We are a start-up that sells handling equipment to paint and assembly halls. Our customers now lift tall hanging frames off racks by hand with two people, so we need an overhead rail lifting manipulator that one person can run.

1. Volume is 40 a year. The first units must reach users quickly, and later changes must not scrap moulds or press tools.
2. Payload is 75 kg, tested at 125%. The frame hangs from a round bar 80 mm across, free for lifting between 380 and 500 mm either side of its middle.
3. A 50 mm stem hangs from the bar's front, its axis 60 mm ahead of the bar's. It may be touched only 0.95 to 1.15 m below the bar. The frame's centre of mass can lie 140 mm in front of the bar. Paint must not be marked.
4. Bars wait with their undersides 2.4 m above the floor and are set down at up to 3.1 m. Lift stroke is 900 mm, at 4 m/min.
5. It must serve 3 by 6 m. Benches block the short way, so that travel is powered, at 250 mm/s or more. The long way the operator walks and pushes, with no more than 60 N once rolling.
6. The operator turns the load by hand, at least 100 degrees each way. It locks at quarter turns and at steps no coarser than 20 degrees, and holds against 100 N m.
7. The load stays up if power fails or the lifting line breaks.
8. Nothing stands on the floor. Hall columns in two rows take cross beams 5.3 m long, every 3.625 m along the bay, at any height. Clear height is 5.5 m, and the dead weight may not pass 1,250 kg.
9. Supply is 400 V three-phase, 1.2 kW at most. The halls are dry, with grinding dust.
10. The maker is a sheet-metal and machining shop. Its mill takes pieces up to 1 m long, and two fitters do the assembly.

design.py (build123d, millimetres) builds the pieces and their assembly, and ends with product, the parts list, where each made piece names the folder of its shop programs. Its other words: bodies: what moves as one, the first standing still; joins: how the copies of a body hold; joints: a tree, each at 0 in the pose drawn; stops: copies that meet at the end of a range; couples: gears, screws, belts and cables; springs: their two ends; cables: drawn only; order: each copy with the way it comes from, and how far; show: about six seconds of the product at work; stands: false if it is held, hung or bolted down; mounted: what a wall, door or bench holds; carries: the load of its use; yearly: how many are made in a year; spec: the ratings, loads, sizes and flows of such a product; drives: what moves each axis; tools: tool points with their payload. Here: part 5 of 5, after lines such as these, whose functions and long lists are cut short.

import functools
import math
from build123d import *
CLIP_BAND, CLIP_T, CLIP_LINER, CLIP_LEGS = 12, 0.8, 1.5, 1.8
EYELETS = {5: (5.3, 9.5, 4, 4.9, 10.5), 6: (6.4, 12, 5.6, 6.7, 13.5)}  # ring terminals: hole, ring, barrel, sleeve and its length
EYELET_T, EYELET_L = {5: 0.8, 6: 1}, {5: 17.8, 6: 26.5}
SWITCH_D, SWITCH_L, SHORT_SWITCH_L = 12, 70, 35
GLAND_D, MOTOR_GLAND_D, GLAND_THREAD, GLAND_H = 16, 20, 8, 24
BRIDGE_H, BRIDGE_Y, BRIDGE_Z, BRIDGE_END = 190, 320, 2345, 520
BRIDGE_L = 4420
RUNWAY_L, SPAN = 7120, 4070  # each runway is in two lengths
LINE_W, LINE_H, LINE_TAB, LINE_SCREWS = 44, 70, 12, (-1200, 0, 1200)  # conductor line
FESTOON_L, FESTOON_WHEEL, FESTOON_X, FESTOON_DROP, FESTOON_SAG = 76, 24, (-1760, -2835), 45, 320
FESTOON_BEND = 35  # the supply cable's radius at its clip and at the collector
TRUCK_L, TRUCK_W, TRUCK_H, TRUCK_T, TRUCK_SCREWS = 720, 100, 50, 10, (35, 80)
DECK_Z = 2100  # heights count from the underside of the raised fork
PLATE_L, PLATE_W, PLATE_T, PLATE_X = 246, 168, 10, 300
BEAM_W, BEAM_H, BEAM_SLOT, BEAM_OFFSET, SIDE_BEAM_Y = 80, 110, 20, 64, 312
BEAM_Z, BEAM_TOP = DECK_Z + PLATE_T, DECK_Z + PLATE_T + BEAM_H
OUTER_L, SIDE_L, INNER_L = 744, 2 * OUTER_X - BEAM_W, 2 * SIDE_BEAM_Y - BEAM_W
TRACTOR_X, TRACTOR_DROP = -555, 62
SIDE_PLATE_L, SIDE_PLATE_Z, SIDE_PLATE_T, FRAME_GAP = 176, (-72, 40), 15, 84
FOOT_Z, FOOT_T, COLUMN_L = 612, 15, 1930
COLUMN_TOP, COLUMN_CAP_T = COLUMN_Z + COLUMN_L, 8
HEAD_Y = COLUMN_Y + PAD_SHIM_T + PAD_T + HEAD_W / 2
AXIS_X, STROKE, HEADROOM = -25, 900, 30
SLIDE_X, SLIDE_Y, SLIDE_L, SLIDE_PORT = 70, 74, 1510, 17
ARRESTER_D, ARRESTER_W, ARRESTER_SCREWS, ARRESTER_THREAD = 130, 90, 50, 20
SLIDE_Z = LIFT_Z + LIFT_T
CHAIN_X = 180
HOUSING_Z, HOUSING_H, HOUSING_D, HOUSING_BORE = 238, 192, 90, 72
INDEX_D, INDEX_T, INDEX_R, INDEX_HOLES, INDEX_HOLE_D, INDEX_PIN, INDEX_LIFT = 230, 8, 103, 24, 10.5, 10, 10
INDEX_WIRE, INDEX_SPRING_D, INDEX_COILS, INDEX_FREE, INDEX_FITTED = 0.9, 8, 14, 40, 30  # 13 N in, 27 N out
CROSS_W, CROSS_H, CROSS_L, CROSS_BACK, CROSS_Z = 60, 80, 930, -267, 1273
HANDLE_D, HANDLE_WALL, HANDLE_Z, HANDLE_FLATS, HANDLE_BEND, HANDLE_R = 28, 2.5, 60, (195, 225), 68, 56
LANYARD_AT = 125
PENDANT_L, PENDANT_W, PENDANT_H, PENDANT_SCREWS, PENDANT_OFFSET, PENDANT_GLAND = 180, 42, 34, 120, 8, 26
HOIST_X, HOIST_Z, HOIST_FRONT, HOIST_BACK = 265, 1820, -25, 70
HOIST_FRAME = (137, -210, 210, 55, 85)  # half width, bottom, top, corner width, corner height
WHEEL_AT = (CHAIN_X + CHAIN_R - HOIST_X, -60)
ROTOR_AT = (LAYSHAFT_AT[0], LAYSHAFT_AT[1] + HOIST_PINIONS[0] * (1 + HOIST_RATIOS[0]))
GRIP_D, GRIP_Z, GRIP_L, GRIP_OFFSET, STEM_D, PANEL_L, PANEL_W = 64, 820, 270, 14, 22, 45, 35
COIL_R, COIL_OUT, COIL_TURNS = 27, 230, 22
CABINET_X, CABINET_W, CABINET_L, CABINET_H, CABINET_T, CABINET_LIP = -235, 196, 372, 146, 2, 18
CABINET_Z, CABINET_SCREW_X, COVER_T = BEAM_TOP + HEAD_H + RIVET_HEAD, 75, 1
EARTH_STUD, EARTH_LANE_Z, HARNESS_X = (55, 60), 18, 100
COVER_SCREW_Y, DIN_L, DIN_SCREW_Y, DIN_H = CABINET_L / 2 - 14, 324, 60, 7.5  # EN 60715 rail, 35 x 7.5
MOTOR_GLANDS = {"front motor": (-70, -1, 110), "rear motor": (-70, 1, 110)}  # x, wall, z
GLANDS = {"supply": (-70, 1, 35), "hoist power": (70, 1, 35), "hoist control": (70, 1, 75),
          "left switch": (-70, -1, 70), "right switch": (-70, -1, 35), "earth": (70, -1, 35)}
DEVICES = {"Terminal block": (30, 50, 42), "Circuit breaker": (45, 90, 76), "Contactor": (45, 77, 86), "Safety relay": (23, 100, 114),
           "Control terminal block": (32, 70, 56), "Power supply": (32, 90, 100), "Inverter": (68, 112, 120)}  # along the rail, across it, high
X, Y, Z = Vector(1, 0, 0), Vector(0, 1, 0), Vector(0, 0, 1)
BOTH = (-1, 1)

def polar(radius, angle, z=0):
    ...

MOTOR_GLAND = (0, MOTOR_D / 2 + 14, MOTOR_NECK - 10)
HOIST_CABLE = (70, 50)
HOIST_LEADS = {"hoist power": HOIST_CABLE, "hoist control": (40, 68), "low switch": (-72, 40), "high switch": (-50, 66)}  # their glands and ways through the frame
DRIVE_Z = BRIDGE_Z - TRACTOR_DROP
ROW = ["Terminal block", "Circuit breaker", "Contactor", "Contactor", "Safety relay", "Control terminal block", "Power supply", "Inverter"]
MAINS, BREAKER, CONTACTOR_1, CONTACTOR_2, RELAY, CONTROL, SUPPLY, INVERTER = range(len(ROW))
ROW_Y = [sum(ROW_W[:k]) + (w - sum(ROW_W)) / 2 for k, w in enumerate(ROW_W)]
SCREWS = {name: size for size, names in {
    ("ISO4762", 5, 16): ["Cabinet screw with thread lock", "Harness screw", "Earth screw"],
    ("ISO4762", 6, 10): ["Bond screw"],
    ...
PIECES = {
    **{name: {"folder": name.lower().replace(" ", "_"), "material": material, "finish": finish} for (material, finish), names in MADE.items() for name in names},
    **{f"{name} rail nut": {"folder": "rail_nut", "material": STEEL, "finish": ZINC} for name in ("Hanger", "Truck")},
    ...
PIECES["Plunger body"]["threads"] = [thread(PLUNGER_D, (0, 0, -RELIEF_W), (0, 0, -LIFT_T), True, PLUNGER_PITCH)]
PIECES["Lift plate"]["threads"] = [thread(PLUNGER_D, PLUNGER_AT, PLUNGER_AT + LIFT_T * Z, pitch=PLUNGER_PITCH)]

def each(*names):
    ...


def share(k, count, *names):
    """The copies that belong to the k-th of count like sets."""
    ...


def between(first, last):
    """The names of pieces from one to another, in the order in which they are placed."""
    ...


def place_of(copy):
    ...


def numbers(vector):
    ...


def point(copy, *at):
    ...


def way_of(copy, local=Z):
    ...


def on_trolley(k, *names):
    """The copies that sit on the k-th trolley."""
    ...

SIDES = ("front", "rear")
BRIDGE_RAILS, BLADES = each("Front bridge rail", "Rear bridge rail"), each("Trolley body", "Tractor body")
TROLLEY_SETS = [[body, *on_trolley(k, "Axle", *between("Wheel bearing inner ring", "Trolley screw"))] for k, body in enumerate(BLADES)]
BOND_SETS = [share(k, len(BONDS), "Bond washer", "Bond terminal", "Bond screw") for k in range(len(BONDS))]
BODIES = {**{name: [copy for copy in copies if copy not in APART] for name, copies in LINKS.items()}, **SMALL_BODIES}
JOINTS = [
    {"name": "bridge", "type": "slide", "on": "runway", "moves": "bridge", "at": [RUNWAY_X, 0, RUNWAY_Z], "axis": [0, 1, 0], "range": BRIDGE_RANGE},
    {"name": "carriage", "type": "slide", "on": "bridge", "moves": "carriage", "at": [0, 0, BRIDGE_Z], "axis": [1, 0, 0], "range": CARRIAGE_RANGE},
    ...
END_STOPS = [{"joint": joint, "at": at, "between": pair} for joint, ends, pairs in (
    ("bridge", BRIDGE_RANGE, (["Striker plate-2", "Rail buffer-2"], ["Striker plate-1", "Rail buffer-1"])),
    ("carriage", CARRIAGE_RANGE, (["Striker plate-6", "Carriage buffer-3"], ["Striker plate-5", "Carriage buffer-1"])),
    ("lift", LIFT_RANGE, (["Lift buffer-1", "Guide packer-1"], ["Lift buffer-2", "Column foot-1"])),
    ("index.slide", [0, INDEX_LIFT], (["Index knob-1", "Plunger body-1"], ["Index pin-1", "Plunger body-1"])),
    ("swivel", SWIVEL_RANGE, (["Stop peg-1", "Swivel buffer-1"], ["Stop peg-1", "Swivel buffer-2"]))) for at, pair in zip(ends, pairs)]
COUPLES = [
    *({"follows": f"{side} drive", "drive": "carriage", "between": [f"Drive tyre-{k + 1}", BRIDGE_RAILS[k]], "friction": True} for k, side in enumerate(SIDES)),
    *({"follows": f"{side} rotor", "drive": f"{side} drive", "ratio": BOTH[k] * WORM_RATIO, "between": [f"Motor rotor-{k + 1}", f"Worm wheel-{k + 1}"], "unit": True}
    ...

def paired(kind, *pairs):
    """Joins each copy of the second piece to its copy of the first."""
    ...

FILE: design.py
JOINS = [
    *paired("weld", ("Upper clamp plate", "Trolley lug"),
            ("Head tube", "Head stub"), ("Head tube", "Head pad"), ("Head tube", "Head gusset"), ("Head pad", "Head gusset"), ("Head brace", "Head brace cap"),
            ("Hoist plate", "Hoist ear"), ("Lift plate", "Anchor lug"), ("Lift plate", "Buffer post"), ("Lift plate", "Stop lug"),
            ("Fork arm", "Fork collar"), ("Fork arm", "Arm plate"), ("Fork arm", "Collar rib"), ("Fork collar", "Collar rib"), ("Fork arm", "Post"),
            ("Arm plate", "Clamp pad"),
            ("Post", "Post cap"), ("Post", "Upper stub"), ("Upper stub", "Crossbeam"), ("Crossbeam", "Crossbeam cap"), ("Crossbeam", "Side gusset"), ("Post", "Side gusset"),
            ("Post", "Post rib"), ("Crossbeam", "Post rib"), ("Crossbeam", "Hook"), ("Crossbeam", "Hook gusset"), ("Hook", "Hook gusset"), ("Post", "Lower stub"),
            ("Lower stub", "Cradle"), ("Handle", "Holster"), ("Holster", "Holster top"), ("Holster", "Holster foot")),
    *([tube, copy, "weld"] for tube in each("Head tube") for copy in each("Head brace", "Head tie")),
    *([tube, cap, "weld"] for tube, cap in zip(sorted(each("Head tube") * 2) + each("Head stub"), each("Head tube cap"))),
    *([body, axle, "press"] for k, body in enumerate(BLADES) for axle in on_trolley(k, "Axle", "Counter axle")),
    *paired("press", ("Outer beam", "Beam cap"), ("Trolley wheel", "Wheel bearing outer ring"),
            ("Tie bar", "Frame dowel"), ("Drive shaft", "Shaft bearing inner ring"), ("Swivel shaft", "Swivel bearing cone"),
            ("Swivel housing", "Swivel bearing cup"), ("Swivel housing", "Swivel seal"), ("Handle", "Handle plug"), ("Cabinet base", "Clinch nut"),
            ("Short side plate", "Lead clinch nut")),
    ["Cabinet base-1", "Earth stud-1", "press"], ["Cabinet cover-1", "Earth stud-2", "press"],
    *paired("crimp", ("Head tube", "Rivet nut")),  # their necks also fold to a collar behind the wall
    *paired("glue", ("Fork arm", "Bumper"), ("Cradle", "Cradle guard"), ("Post", "Warning plate"), ("Arm plate", "Warning plate")),
    *([half, "Clamp guard-1", "glue"] for half in share(1, 2, "Tube clamp half")),
    *paired("snap", *(("DIN rail", name) for name in DEVICES)),
]


# ================================================================ order of assembly
def put(copies, way=None, travel=None):
    copies = each(copies) if isinstance(copies, str) else copies
    return [{"put": copies, **({"from": numbers(way), "travel": travel} if travel else {})}]


def fit(copies, travel=60, local=Z):
    """Each copy comes in along an axis of its own; those that come the same way share a step."""
    ways = {}
    for copy in each(copies) if isinstance(copies, str) else copies:
        ways.setdefault((copy.rsplit("-", 1)[0], *way_of(copy, local)), []).append(copy)
    return [step for (name, *way), batch in ways.items() for step in put(batch, way, SCREWS[name][2] + 5 if name in SCREWS else travel)]


def thread_in(copies, travel, then):
    """A screw with little room over its head is brought in from the side."""
    return [{"put": [copy], "path": [numbers(Vector(way_of(copy)) * travel), numbers(Vector(way_of(copy, then)) * 250)]} for copy in copies]


def group(name, way, travel, *steps):
    return [{"group": name, "steps": sum(steps, [])}, *put([f"@{name}"], way, travel)]


def runway_steps(k):
    return group(f"runway {k + 1}", -Z, 300, put(share(2 * k, 4, "Runway rail")), put(share(2 * k + 1, 4, "Runway rail"), -Y, 50),
                 fit(share(k, 2, "Fishplate", "Fishplate screw")), put(share(k, 2, "Hanger rail nut"), -Y, RUNWAY_L),
                 fit(share(k, 2, "Hanger plate", "Hanger rail bolt")), stop_steps(2 * k, 150), cap_steps(2 * k))


def stop_steps(k, travel):
    block, *buffers = share(k, 4, "Stop block", "Rail buffer") if k < 4 else share(k - 4, 4, "Carriage stop", "Carriage buffer")
    return [*group(f"stop {k + 1}", way_of(block, -X), travel, put([block]), fit(buffers)), *fit(share(k, 8, "Stop bolt", "Stop nut"), 30)]


def cap_steps(k):
    return fit([each("Runway cap", "Bridge cap")[k], *share(k, 8, "Rail cap washer", "Rail cap screw")])


def clip_steps(name):
    return put(each(f"{name} clip band", f"{name} clip liner"), way_of(f"{name} clip band-1"), 30)


def bearing_steps(name, k):
    return put([f"{name} bearing {side} ring-{k + 1}" for side in ("outer", "inner")], way_of(f"{name} bearing outer ring-{k + 1}"), 30)


def trolley_steps(k):
    wheels = [group(wheel.lower(), way_of(wheel), 40, put([wheel]), bearing_steps("Wheel", n)) for n, wheel in enumerate(share(k, 10, "Trolley wheel"), 4 * k)]
    rollers = [bearing_steps("Counter", n) for n, roller in enumerate(each("Counter bearing outer ring")) if roller in TROLLEY_SETS[k]]
    return [*put([BLADES[k]]), *fit(on_trolley(k, "Axle", "Counter axle", "Guide roller")), *sum(wheels + rollers, []),
            *fit(on_trolley(k, "Wheel circlip", "Counter circlip", "Striker plate", "Striker screw"), 20)]


def load_trolley_steps(k):
    return [*group(f"trolley {k + 1}", Z, 100, trolley_steps(k)), *fit(share(k, 8, "Trolley screw"))]


def beam_steps(beam, lowered):
    """The slot nuts slide in from the beam's end."""
    nuts = [nut for nut in each("Tie slot nut", "Locating slot nut") if abs((place_of(beam).inverse() * place_of(nut)).position.X) < BEAM_W / 2]
    return group(beam.lower(), Z, 150 * lowered, put([beam]), put(nuts, way_of(beam), OUTER_L))


def tractor_steps(k):
    def own(*names):
        return share(k, 2, *names)

    inward, screws_out = -BOTH[k] * Y, share(3 * k, 4, "Frame screw")
    (outer, inner), sleeves = own("Tractor side"), own("Pivot sleeve")
    towing = group("towing plate", Z, 10, put("Towing plate"), clip_steps("Cable"), fit("Cable clip screw")) + fit("Towing screw")
    return group(
        f"{SIDES[k]} tractor", X, 1400, put([outer]), bearing_steps("Shaft", 2 * k),
        *(group(bar.lower(), inward, 30, put([bar]), fit(share(n, 4, "Frame dowel"))) for n, bar in enumerate(own("Tie bar"), 2 * k)),
        put(own("Pressure bar", "Pivot pin"), inward, 30), fit(screws_out), towing * k,
        group(f"{SIDES[k]} drive wheel", inward, 220, put(own("Drive shaft")), fit(own("Shaft key")[:1]), put(own("Drive hub", "Drive tyre"), -inward, 200),
              fit(own("Shaft ring"), 140)),
        fit(own("Shaft key")[1:], 10), fit(own("Motor spacer", "Torque bush")),
        group(f"{SIDES[k]} gearmotor", -inward, 120, put(own(*between("Gear case", "Fan cowl"))), put(own("Motor plate"), inward, 30), fit(own("Gearbox screw"))),
        fit(own("Bush washer", "Motor plate screw", "Shaft end washer", "Shaft end screw with thread lock")),
        put(sleeves[:1], inward, 100), group(f"trolley {k + 9}", inward, 160, trolley_steps(k + 8)), put(sleeves[1:], inward, 100),
        group(f"{SIDES[k]} cheek", inward, 100, put([inner]), bearing_steps("Shaft", 2 * k + 1)),
        fit([copy for copy in own("Frame screw") if copy not in screws_out]), fit(own("Cheek spacer", "Cheek plate", "Cheek screw")),
        fit(each("Travel limit switch", "Travel switch nut"), 80) * (1 - k), put(own("Pressure spring"), -X, 60), put(own("Pressure washer"), -X, 60), fit(own("Pressure screw")))


def earth_steps(k):
    return [*fit(share(k, 2, "Earth stud"), 20, -Z), *fit([*share(k, 3, "Earth washer", "Earth terminal"), *share(k, 2, "Earth nut")], 20)]


BRIDGE_STEPS = group(
    "crane bridge", -Y, RUNWAY_L, put(BRIDGE_RAILS), put("Truck rail nut", X, BRIDGE_L), fit(each("End truck", "Truck bolt")[:-1]),
    *(load_trolley_steps(k) for k in range(4)), fit(["Current collector-1", each("Truck bolt")[-1], *each("Flag packer", "Trip flag", "Flag screw")]),
    *map(fit, BOND_SETS[:-1]), stop_steps(5, 400), stop_steps(7, 400), cap_steps(5), cap_steps(7), put("Festoon trolley", X, BRIDGE_L))
HEAD_STEPS = group(
    "column head", Z, 350, put("Head tube"), put("Head brace", -Z, 50), put("Head tie", Z, 120), put("Head pad", Z, 250), put("Head gusset", -Z, 150),
    fit(each("Head stub", "Head tube cap", "Head brace cap", "Rivet nut")))
CABINET_STEPS = [
    *group("cabinet", Z, 200, put("Cabinet base"), fit("Clinch nut", 20), earth_steps(0)),
    *fit(each("Cabinet screw with thread lock", "DIN rail", "DIN rail screw"), 200), *fit(each(*between("Cable gland", "Motor gland nut")), 10),
    *fit("Terminal block", 200), *fit("Isolator switch", 32, -Z), *fit("Isolator nut", 40), *fit(each(*list(DEVICES)[1:]), 200),
    *group("cover", Z, 200, put("Cabinet cover"), earth_steps(1)), *fit("Cover screw"),
    *fit([*share(2, 3, "Earth washer", "Earth terminal"), "Earth screw-1"]), *clip_steps("Harness"), *fit("Harness screw")]
CARRIAGE_STEPS = group(
    "carriage frame", X, 1100, *(beam_steps(beam, k > 0) for k, beam in enumerate(["Side beam-1", *each("Inner beam", "Outer beam"), "Side beam-2"])), fit("Beam cap"),
    put("Lower clamp plate", -Z, 50),
    *(group(f"trolley bracket {k + 1}", Z, 50, put(share(k, 4, "Upper clamp plate")), put(share(k, 4, "Trolley lug"), Z, 50)) for k in range(4)),
    fit(each("Locating screw", "Beam screw")),
    *(load_trolley_steps(k) for k in range(4, 8)), HEAD_STEPS, fit("Tie screw"),
    group("hoist bracket", -Z, 50, put("Hoist plate"), put("Hoist ear", -Z, 50)), fit(each("Hoist plate screw", "Hoist plate nut"), 80), CABINET_STEPS)
COLUMN_STEPS = group(
    "column", -Z, 600, put("Column profile"), put(each("Side slot nut", "Pad slot nut"), Z, COLUMN_L), fit(each("Guide plate", "Guide plate screw")),
    put("Guide packer", -X, 200),
    group("sliding member", -X, 200, put("Sliding member"), put(each("Nut strip", "Cleat slot nut"), -Z, SLIDE_L), fit(each("Guide rail", "Guide rail screw")),
          *(group(f"guide block {k + 1}", -Z, 700, put(share(k, 2, "Guide block")), fit(share(k, 2, "Grease nipple"))) for k in (1, 0)),
          fit(each("Catch plate", "Catch screw", "Eye bolt")), fit(["Lift buffer-1", "Buffer nut-1"], 25)),
    group("switch plate", X, 60, put("Short side plate"), fit("Lead clinch nut"), clip_steps("Lead"),
          fit(each(*between("Lead clip screw", "Lift switch nut")), 80)),
    fit(each("Block washer", "Block screw", "Long side plate", "Side screw")), fit(each("Column foot", "Foot screw"), 200),
    group("column top", Z, 200, put("Column cap"), put("Load arrester", -Z, 50), fit("Arrester screw")), fit("Column cap screw"))
SWIVEL_STEPS = [
    *group("lift plate", -Z, 200, put("Lift plate"), put(each("Anchor lug", "Buffer post"), Z, 50), put("Stop lug", -Z, 50),
           fit(["Lift buffer-2", *each("Swivel buffer")])),
    *fit("Lift plate screw"),
    # The swivel is built and set at the bench press, where a sleeve bears on each cone's own ring
    *group("swivel", -Z, 100, put("Swivel shaft"), put("Swivel seal", -Z, 200), put(["Swivel bearing cone-2"], -Z, 200),
           group("swivel head", -Z, 250, put("Swivel housing"), fit(each("Swivel bearing cup", "Index plate", "Stop peg", "Peg screw")), thread_in(each("Index bolt"), 30, X)),
           fit(["Swivel bearing cone-1", *each("Bearing shim", "End plate", "End plate screw")])),
    *thread_in(each("Swivel screw"), 45, X), *fit("Cleat", 30, Y), *fit(each("Cleat foot screw", "Cleat side screw")),
    *group("index plunger", Z, 120, put("Plunger body"), put("Index spring", -Z, 80), put("Index pin", -Z, 60), fit(each("Index rod", "Index knob")))]
FORK_STEPS = group(
    "hook fork", -Z, 1400, put("Fork arm"), put("Post", -X, 50), fit(each("Arm plate", "Clamp pad", "Fork collar")), fit("Collar rib", 80, X),
    fit(each("Post cap", "Upper stub", "Lower stub", "Cradle")), put("Crossbeam", -X, 50), fit(each("Crossbeam cap", "Hook")), fit("Side gusset", 500, Y),
    fit(each("Post rib", "Hook gusset"), 200, X), fit(each("Hook liner", "Liner screw", "Lip liner", "Lip screw"), 20), put("Cradle pad", Z, 150),
    fit(each("Cradle screw", "Cradle guard", "Warning plate")),
    put("Bumper", -Z, 60))
HANDLE_STEPS = [
    *fit(share(0, 2, "Tube clamp half"), 60, -Z),
    *group("handle", way_of("Clamp pad-1"), 100, put("Handle"), fit("Holster", 80, -Z), fit(each("Holster top", "Holster foot", "Handle plug")),
           [{"put": each("Pendant", "Push button", "Emergency stop button"), "path": [way_of("Pendant-1", -17 * Y), way_of("Pendant-1", 80 * Z)]}], fit("Pendant screw")),
    *fit(share(1, 2, "Tube clamp half")), *fit(each("Tube clamp screw", "Clamp guard"))]
LOW_PAD_SCREWS = [copy for copy in each("Pad screw") if place_of(copy).position.Z < BEAM_TOP]
ORDER = sum([
    put("Header beam"), put("Backing beam", Z, 300), put("Bearer beam", Z, 300), fit(each("Girder bolt", "Girder nut", "Bearer bolt", "Bearer nut"), 40),
    put("Clamp bar", -Z, 60), fit("Girder clip", 60, X), fit("Hanger bolt"), put("Hanger upper nut", -Z, 60),
    runway_steps(0), runway_steps(1), fit("Hanger lower nut"), put("Conductor line", -X, 100), fit("Line screw"), fit(BOND_SETS[-1]),
    BRIDGE_STEPS, stop_steps(1, 300), stop_steps(3, 300), cap_steps(1), cap_steps(3),
    tractor_steps(0), tractor_steps(1), CARRIAGE_STEPS, stop_steps(4, 150), stop_steps(6, 150), cap_steps(4), cap_steps(6),
    fit(each("Drawbar", "Drawbar screw with thread lock")),
    COLUMN_STEPS, put("Pad shim", -Z, 300), thread_in(LOW_PAD_SCREWS, 30, -X), fit([copy for copy in each("Pad screw") if copy not in LOW_PAD_SCREWS]), fit("Hanging screw"),
    SWIVEL_STEPS, put(each(*between("Hoist frame", "Hoist control board")), -Z, 200), put("Ear shim", X, 200), fit("Ear screw"),
    fit("Anchor link"), fit(share(0, 2, "Anchor bolt", "Anchor nut"), 25), put(each("Grip body", "Grip panel", "Grip stem"), -Y, 150),
    fit(share(1, 2, "Anchor bolt", "Anchor nut"), 25),
    FORK_STEPS, thread_in(each("Collar bolt"), 70, X), thread_in(each("Collar nut"), 25, X), HANDLE_STEPS], [])


# ================================================================ cables
def on(body, *points):
    return [(body, Vector(at), None) for at in points]


def cable(d, *stops, finish="black rubber"):
    """stops: (body, point, direction); without a direction the cable heads from the stop before to the one after."""
    through = []
    for k, (body, at, way) in enumerate(stops):
        near = [Vector(stop[1]) for stop in stops[max(k - 1, 0):k + 2]]
        heading = Vector(way) if way else sum(((b - a).normalized() for a, b in zip(near, near[1:])), Vector())
        through.append([body, [round(value, 1) for value in Vector(at)], [round(value, 3) for value in heading.normalized()]])
    return {"d": d, "finish": finish, "through": through}


def in_cabinet(x, y, z):
    return Vector(CABINET_X + x, y, CABINET_Z + z)


def in_hoist(x, y, z):
    return Vector(HOIST_X + x, y, HOIST_Z + z)


def in_clip(copy, d, along=0, offset=(0, 0)):
    return Vector(point(copy, offset[0], along, offset[1] + d / 2 + CLIP_LINER + CLIP_T))


def terminal(k, side, pole=0):
    """Where a lead leaves the k-th device on the rail."""
    along, wide, high = DEVICES[ROW[k]]
    return in_cabinet(side * wide / 2, ROW_Y[k] + pole * along / 3.5, CABINET_T + DIN_H + 0.7 * high - 8)


def jumpers(first, second, side, out, colours):
    """One core of each colour between two devices, in nested bows."""
    for pole, colour in enumerate(colours, -1):
        start, end = terminal(first, side, -pole), terminal(second, side, pole)
        bow = in_cabinet(side * (out + 4 * pole), (start.Y + end.Y) / 2, (start.Z + end.Z) / 2 - CABINET_Z + 12)
        yield cable(2.5, ("carriage", start, side * X), *on("carriage", bow), ("carriage", end, -side * X), finish=f"{colour} plastic")


def loom(first, second, out, d):
    """Several control cores in one sleeve between two devices."""
    start, end = terminal(first, -1, 1), terminal(second, -1, -1)
    bow = in_cabinet(-out, (start.Y + end.Y) / 2, (start.Z + end.Z) / 2 - CABINET_Z)
    return cable(d, ("carriage", start, -X), *on("carriage", bow), ("carriage", end, X), finish="blue plastic")


def through_gland(name, device, pole=0):
    x, s, z = {**GLANDS, **MOTOR_GLANDS}[name]
    side = math.copysign(1, x)
    start = terminal(device, side, pole)
    lane = [("carriage", in_cabinet(side * 80, start.Y + s * 45, (z + start.Z - CABINET_Z) / 2), s * Y)] * (s * start.Y < 60)
    return [("carriage", start, side * X), *lane, *(("carriage", in_cabinet(x, s * (CABINET_L / 2 + out), z), s * Y) for out in (-10, GLAND_H))]


def motor_cable(side, s):
    gap = (TRACTOR_X + SIDE_PLATE_L / 2 - PLATE_X - PLATE_L / 2) / 2
    box = point(f"Motor housing-{SIDES.index(side) + 1}", *MOTOR_GLAND)
    return cable(12, *through_gland(f"{side} motor", INVERTER, -s), *on(
        "carriage", (-350, s * 255, BRIDGE_Z + 52), (gap, s * 245, BRIDGE_Z - 40), (gap, s * BRIDGE_Y, DRIVE_Z - 40), (gap - 12, s * 388, DRIVE_Z - 30),
        (gap - 44, s * 428, DRIVE_Z + 15), (gap - 50, box[1], BRIDGE_Z + 22), (TRACTOR_X, box[1], box[2])), ("carriage", box, -X))


def travel_switch_cable(name, k):
    x, y, z = point(f"Travel limit switch-{k + 1}", 0, 0, SWITCH_L)
    return cable(4.5, *through_gland(name, INVERTER, -k), *on("carriage", (-335, -234, CABINET_Z + GLANDS[name][2] - 3), (-400, -180, z + 15 - 18 * k), (x + 35, y + 40, z)),
                 ("carriage", (x, y, z), -Y))


def through_harness(name, device, pole, offset):
    """From a rear gland to the clip on the head; offset: the cable's place in the bundle."""
    clip = [("carriage", in_clip("Harness clip band-1", 16, along, offset), X) for along in (-14, 12)]
    high = CABINET_Z + GLANDS[name][2]
    return [*through_gland(name, device, pole), *on("carriage", (-115, 254, high - 5), (-10, 180, (high + CABINET_Z) / 2)), *clip]


def into_hoist(name):
    """Through its gland in the brake cover and through the frame, toward the hoist's board."""
    x, z = HOIST_LEADS[name]
    return [("carriage", in_hoist(x, y, z), -Y) for y in (HOIST_BACK + 85, HOIST_FRONT - 10)]


def hoist_cable(name, device, s, *inside):
    run = on("carriage", (160 + 6 * s, 185 - 6 * s, CABINET_Z), (155 + 8 * s, 235, BEAM_TOP), (165 + 8 * s, 240, DECK_Z), in_hoist(15 * s, 235, 90))
    return cable(8, *through_harness(name, device, 0, (4 * s, 0)), *run, *into_hoist(name), *inside)


def lift_switch_cable(name, k):
    x, y, z = point(f"Lift limit switch-{k + 1}", 0, 0, SHORT_SWITCH_L)
    entry = into_hoist(name)
    gland = entry[0][1]
    if k:
        run = on("carriage", (x + 28, y + 25, z - 3), (x + 45, y + 100, z - 45))
    else:
        clips = [("carriage", in_clip(copy, 5, along), Z) for copy in each("Lead clip band") for along in (12, -12)]
        run = [*on("carriage", (x + 24, y + 9, z + 30)), *clips, *on("carriage", (x - 5, y + 70, clips[-1][1].Z + 40))]
    return cable(4.5, ("carriage", (x, y, z), X), *run, *on("carriage", gland + Vector(-35, 45, 25)), *entry,
                 *on("carriage", in_hoist(-76 + 7 * k, -110, 80)), ("carriage", in_hoist(-48, -146 + 6 * k, 94), X))


def eyelet(body, copy, sense=-1):
    """A lead's end in a ring terminal, heading in, or with sense 1 out."""
    d = 6 if copy in each("Bond terminal") else 5
    return body, point(copy, EYELET_L[d], 0, EYELETS[d][2] / 2), way_of(copy, sense * X)


def earth_lead(*stops):
    return cable(4, *stops, finish="#9acd32 plastic")


def device_earth(k, pole, out):
    """From the earth terminal along the cabinet's floor to that of the k-th device."""
    start, end = (Vector(at.X, at.Y, CABINET_Z + EARTH_LANE_Z) for at in (terminal(MAINS, 1, pole), terminal(k, 1)))
    lane = [("carriage", in_cabinet(out, y, EARTH_LANE_Z), Y) for y in (start.Y + 35, end.Y - 22)]
    return earth_lead(("carriage", start, X), *lane, ("carriage", end, -X))


def quarter_bend(body, end, way, onward):
    """The stops that turn the supply cable from heading way to heading onward, which it has at end."""
    return [(body, end + FESTOON_BEND * ((sin - 1) * way - cos * onward), cos * way + sin * onward) for cos, sin, _ in (X, polar(1, 45))]


def festoon():
    clip, lead = in_clip("Cable clip band-1", 10), Vector(way_of("Cable clip band-1", Y))
    hangs = [("carriage", clip, 8 * lead), *((f"festoon {k + 1}", Vector(x, BRIDGE_Y, BRIDGE_Z - FESTOON_DROP), -15 * X) for k, x in enumerate(FESTOON_X))]
    box = Vector(point("Current collector-1", -27, 45, TRUCK_T + 20))  # from the box's outer side the cable hangs beyond the rear motor's travel
    stops = []
    for (body, at, way), beyond in zip(hangs, [*FESTOON_X, box.X]):
        sag = [(at.X + (beyond - at.X) * along, BRIDGE_Y, at.Z - FESTOON_SAG * down) for along, down in ((0.16, 0.4), (0.3, 0.82), (0.5, 1))]
        stops += [(body, at - way, way), (body, at + way, way), *on(body, *sag)]
    loop = on("carriage", (-345, 244, BRIDGE_Z - 25), (-440, 222, BEAM_TOP + 20), (-455, 290, DECK_Z + 50), (-520, 360, DECK_Z), (-610, 395, DECK_Z + 50))
    riser = [("bridge", (box.X - FESTOON_BEND, box.Y, BRIDGE_Z), Z), *quarter_bend("bridge", box, Z, X), ("bridge", box, X)]
    return cable(10, *through_gland("supply", MAINS), *loop, *quarter_bend("carriage", stops[0][1], Z, lead), *stops, *riser)


def coiled_cord():
    top, bottom = HOIST_Z + HOIST_FRAME[1] - 45, GRIP_Z + GRIP_L + 25
    quarters = 4 * COIL_TURNS
    turns = [("carriage" if k < quarters / 2 else "slide", CHAIN_X * X + polar(COIL_R, 90 * k, top + (bottom - top) * k / quarters), None) for k in range(1, quarters)]
    x, z = HOIST_CABLE[0], HOIST_CABLE[1] - 10
    inside = [("carriage", in_hoist(55, -110, 86), -X), *on("carriage", in_hoist(x + 16, -75, 60)), ("carriage", in_hoist(x, HOIST_FRONT + 5, z), Y),
              *on("carriage", in_hoist(x, 0, z - 30), in_hoist(20, 0, -120)), ("carriage", in_hoist(COIL_OUT - HOIST_X, 0, HOIST_FRAME[1] + 4), -Z)]
    return cable(7, *inside, *turns, ("slide", (CHAIN_X + COIL_R, 0, GRIP_Z + GRIP_L), -Z))


def pendant_lead():
    socket, entry = point("Grip body-1", 16, 0, -40), point("Pendant-1", 0, PENDANT_L / 2 + PENDANT_GLAND, PENDANT_H / 2)
    loop = [(250, 0, GRIP_Z - 70), (305, -6, GRIP_Z - 55), (335, 0, GRIP_Z - 25), (300, 10, GRIP_Z), (255, 16, GRIP_Z - 50), (235, 35, FOOT_Z), (222, 60, SLIDE_Z)]
    return cable(6, ("slide", socket, -Z), *on("slide", *loop, (222, 25, HOUSING_Z + 130)),
                 *on("fork", (160, -40, HANDLE_Z + 115), (95, -80, HANDLE_Z - 5), (76, -122, HANDLE_Z - 25)),
                 ("fork", entry, way_of("Pendant-1", -Y)))


def lanyard():
    r = HANDLE_D / 2 + 2.5
    loop = [(-125, 0), (-95, 11), (-45, 3), (0, r), (r, 0), (0, -r), (-45, -3), (-95, -11), (-125, 0)]
    return cable(5, *on("fork", *(point("Handle-1", LANYARD_AT, y, z) for y, z in loop)), finish="yellow plastic")

# Supply: 400 V three-phase and earth, 16 A, from the conductor line through collector and festoon (4 x 2.5 mm2) to terminals, isolator and breaker (6.3 A).
# Drives: breaker, two contactors in series, then the inverter (2.3 A) for both travel motors (0.8 A each; one screened cable of 8 cores to each, with its
# brake and thermal switch), and the hoist's board (1.6 A, 4 x 1.5 mm2) for its motor, brake and encoder.
# Earth: from the earth terminal a lead each to the cabinet's base, its cover, the head, the power supply and the inverter; motors and hoist by a core of
# their cables. Leads of 4 mm2 bond the feed box to its runway, the collector to the end truck, and that to both bridge rails. The steelwork is earthed
# with the hall's frame.
# Control: 24 V 2.5 A from the power supply to the control terminals. From these a cable of its own, 10 x 0.34 mm2, goes to the hoist's board and on through
# the coiled cord to grip and pendant: 24 V, 0 V, two stop channels of two cores each, reset and two travel commands. One loom takes supply, stop and reset
# to the safety relay (7 cores), another the travel commands and 24 V to the inverter (4 cores).
# Stop: the button opens both channels of the relay, which drops the contactors: the brakes close. It is reset at the pendant, and only if the mirror
# contacts of both contactors close the relay's feedback loop (the orange cores).
# Limits: the two travel switches are inputs of the inverter, the two lift switches inputs of the hoist's board; each stops the motion toward its own end.
# The grip's load cell stops the lift at 1.1 x the payload, and the lowering when the chain goes slack.
CABLES = [
    festoon(),
    *(motor_cable(side, s) for side, s in zip(SIDES, BOTH)),
    travel_switch_cable("left switch", 0), travel_switch_cable("right switch", 1),
    lift_switch_cable("low switch", 0), lift_switch_cable("high switch", 1),
    hoist_cable("hoist power", CONTACTOR_2, 1, *on("carriage", in_hoist(76, -105, 80)), ("carriage", in_hoist(48, -143, 94), -X)),
    hoist_cable("hoist control", CONTROL, -1, *on("carriage", in_hoist(44, -85, 60)), ("carriage", in_hoist(44, -125, 85), Z)),
    cable(5, ("carriage", in_hoist(0, -150, 94), -Y), *on("carriage", in_hoist(0, -200, 78)), ("carriage", in_hoist(0, -190, 45), Y)),  # hoist motor
    *(cable(3, ("carriage", in_hoist(50, -50 - 15 * k, 100), X),
            *(("carriage", in_hoist(HOIST_CABLE[0] - 8 + 8 * k, y, HOIST_CABLE[1] + 8 * k), Y) for y in (HOIST_FRONT - 6, HOIST_BACK + 4)),
            ("carriage", in_hoist(ROTOR_AT[0] + r, HOIST_BACK + y, ROTOR_AT[1]), -X)) for k, (r, y) in enumerate(((42, 22), (29, 42)))),  # its brake and encoder
    coiled_cord(), pendant_lead(),
    earth_lead(("carriage", terminal(MAINS, -1, 1), -X), *on("carriage", in_cabinet(-54, -125, 20)), eyelet("carriage", "Earth terminal-1")),
    earth_lead(("carriage", terminal(MAINS, 1, 1), X), *on("carriage", in_cabinet(80, -128, 45), in_cabinet(86, -150, 90), in_cabinet(66, -125, 134)),
               eyelet("carriage", "Earth terminal-2")),
    earth_lead(*through_gland("earth", MAINS, -1), *on("carriage", (-125, -232, CABINET_Z + 15), (-40, -HEAD_Y - 12, CABINET_Z + 3)), eyelet("carriage", "Earth terminal-3")),
    device_earth(SUPPLY, 0, 68), device_earth(INVERTER, -1, 78),
    *(earth_lead(eyelet("bridge", f"Bond terminal-{k + 2}", 1), eyelet("bridge", f"Bond terminal-{k}")) for k in (1, 2)),
    earth_lead(("bridge", point("Current collector-1", -15, -25, TRUCK_T + 20), -Y), eyelet("bridge", "Bond terminal-5")),
    earth_lead(("runway", point("Conductor line-1", LINE_W + 25, LINE_H / 2, 230 - RUNWAY_L / 2), -Y),
               *on("runway", point("Conductor line-1", LINE_W, LINE_H + 60, 125 - RUNWAY_L / 2)), eyelet("runway", "Bond terminal-6")),
    *(cable(6, ("carriage", terminal(k, side), side * X), *on("carriage", in_cabinet(side * 62, ROW_Y[k] - 8, 85)),
            ("carriage", point("Isolator switch-1", side * 22, 0, -30), -side * X))
      for k, side in ((MAINS, 1), (BREAKER, -1))),
    *(core for first, second, out in ((BREAKER, CONTACTOR_1, 60), (CONTACTOR_1, CONTACTOR_2, 56), (CONTACTOR_2, INVERTER, 76), (BREAKER, SUPPLY, 88))
      for core in jumpers(first, second, 1, out, ("brown", "black", "grey"))),
    *(core for first, out in ((CONTACTOR_1, 74), (CONTACTOR_2, 61)) for core in jumpers(first, RELAY, -1, out, ("red", "blue", "orange"))),
    *jumpers(CONTACTOR_1, CONTACTOR_2, -1, 54, ("orange",)), *jumpers(CONTROL, SUPPLY, -1, 60, ("red", "blue")),
    loom(RELAY, CONTROL, 68, 6), loom(CONTROL, INVERTER, 80, 4.5),
    cable(12, ("hoist chain wheel", (CHAIN_X, 0, HOIST_Z + WHEEL_AT[1]), -Z), ("slide", (CHAIN_X, 0, GRIP_Z + GRIP_L), -Z),
          finish="blackened steel"),  # load chain 4 x 12, grade 80
    cable(6, ("carriage", (AXIS_X, 0, COLUMN_TOP - ARRESTER_D - 25), -Z), ("slide", point("Eye bolt-1", 0, 0, 48), -Z), finish="steel"),  # arrester's rope
    lanyard(),
]

PAYLOAD, PROOF, HOIST_PULL = 75, 1.25, 2450
LOAD = round(9.81 * PAYLOAD)
product = {
    "name": "Overhead rail lifting manipulator",
    "yearly": 40,
    "pieces": PIECES,
    "bodies": BODIES,
    "joins": JOINS,
    "joints": JOINTS,
    "stops": END_STOPS,
    "couples": COUPLES,
    "springs": [{"copy": "Index spring-1", "from": ["slide", point("Index spring-1", 0, 0, INDEX_FITTED)], "to": ["index pin", point("Index spring-1", 0, 0, 0)]}],
    "drives": [{"joint": "carriage", "by": ["Motor stator-1", "Motor rotor-1"], "rated": 600, "peak": 750, "speed": 295, "brake": True},
               {"joint": "lift", "by": ["Hoist stator-1", "Hoist rotor-1"], "rated": HOIST_PULL, "peak": 3200, "speed": 67, "brake": True}],
    "tools": [{"on": "Crossbeam-1", "at": point("Crossbeam-1", 0, CROSS_H / 2, CROSS_L / 2), "payload_kg": PAYLOAD}],
    "cables": CABLES,
    "order": ORDER,
    "show": [{"move": {"index.slide": INDEX_LIFT}, "seconds": 0.2},
             {"move": {"index.turn": 90}, "seconds": 0.2},
             {"move": {"lift": -800, "swivel": 60}, "seconds": 1.5},
             {"move": {"lift": -250}, "seconds": 1},
             {"move": {"carriage": -1500, "bridge": -900, "swivel": -90}, "seconds": 2},
             {"move": {"lift": -700}, "seconds": 0.8},
             {"move": {"carriage": 0, "bridge": 0, "swivel": 0, "lift": 0}, "seconds": 2},
             {"move": {"index.turn": 0}, "seconds": 0.2},
             {"move": {"index.slide": 0}, "seconds": 0.2}],
    "carries": [{"on": each("Hook liner"), "newtons": LOAD}],
    "stands": False,
    "mounted": each("Header beam", "Bearer beam"),  # the hall's columns carry their ends
    "spec": {"grams": 957000,
             "loads": [*({"on": liner, "newtons": round(PROOF * LOAD / 2), "way": [0, 0, -1]} for liner in each("Hook liner")), {"joint": "swivel", "newton_metres": 100}],
             "volts": 400, "watts": 1200, "work": [{"drive": "lift", "by": "motor", "out": "lift", "travel": STROKE, "newtons": LOAD, "rated": HOIST_PULL}]},
}
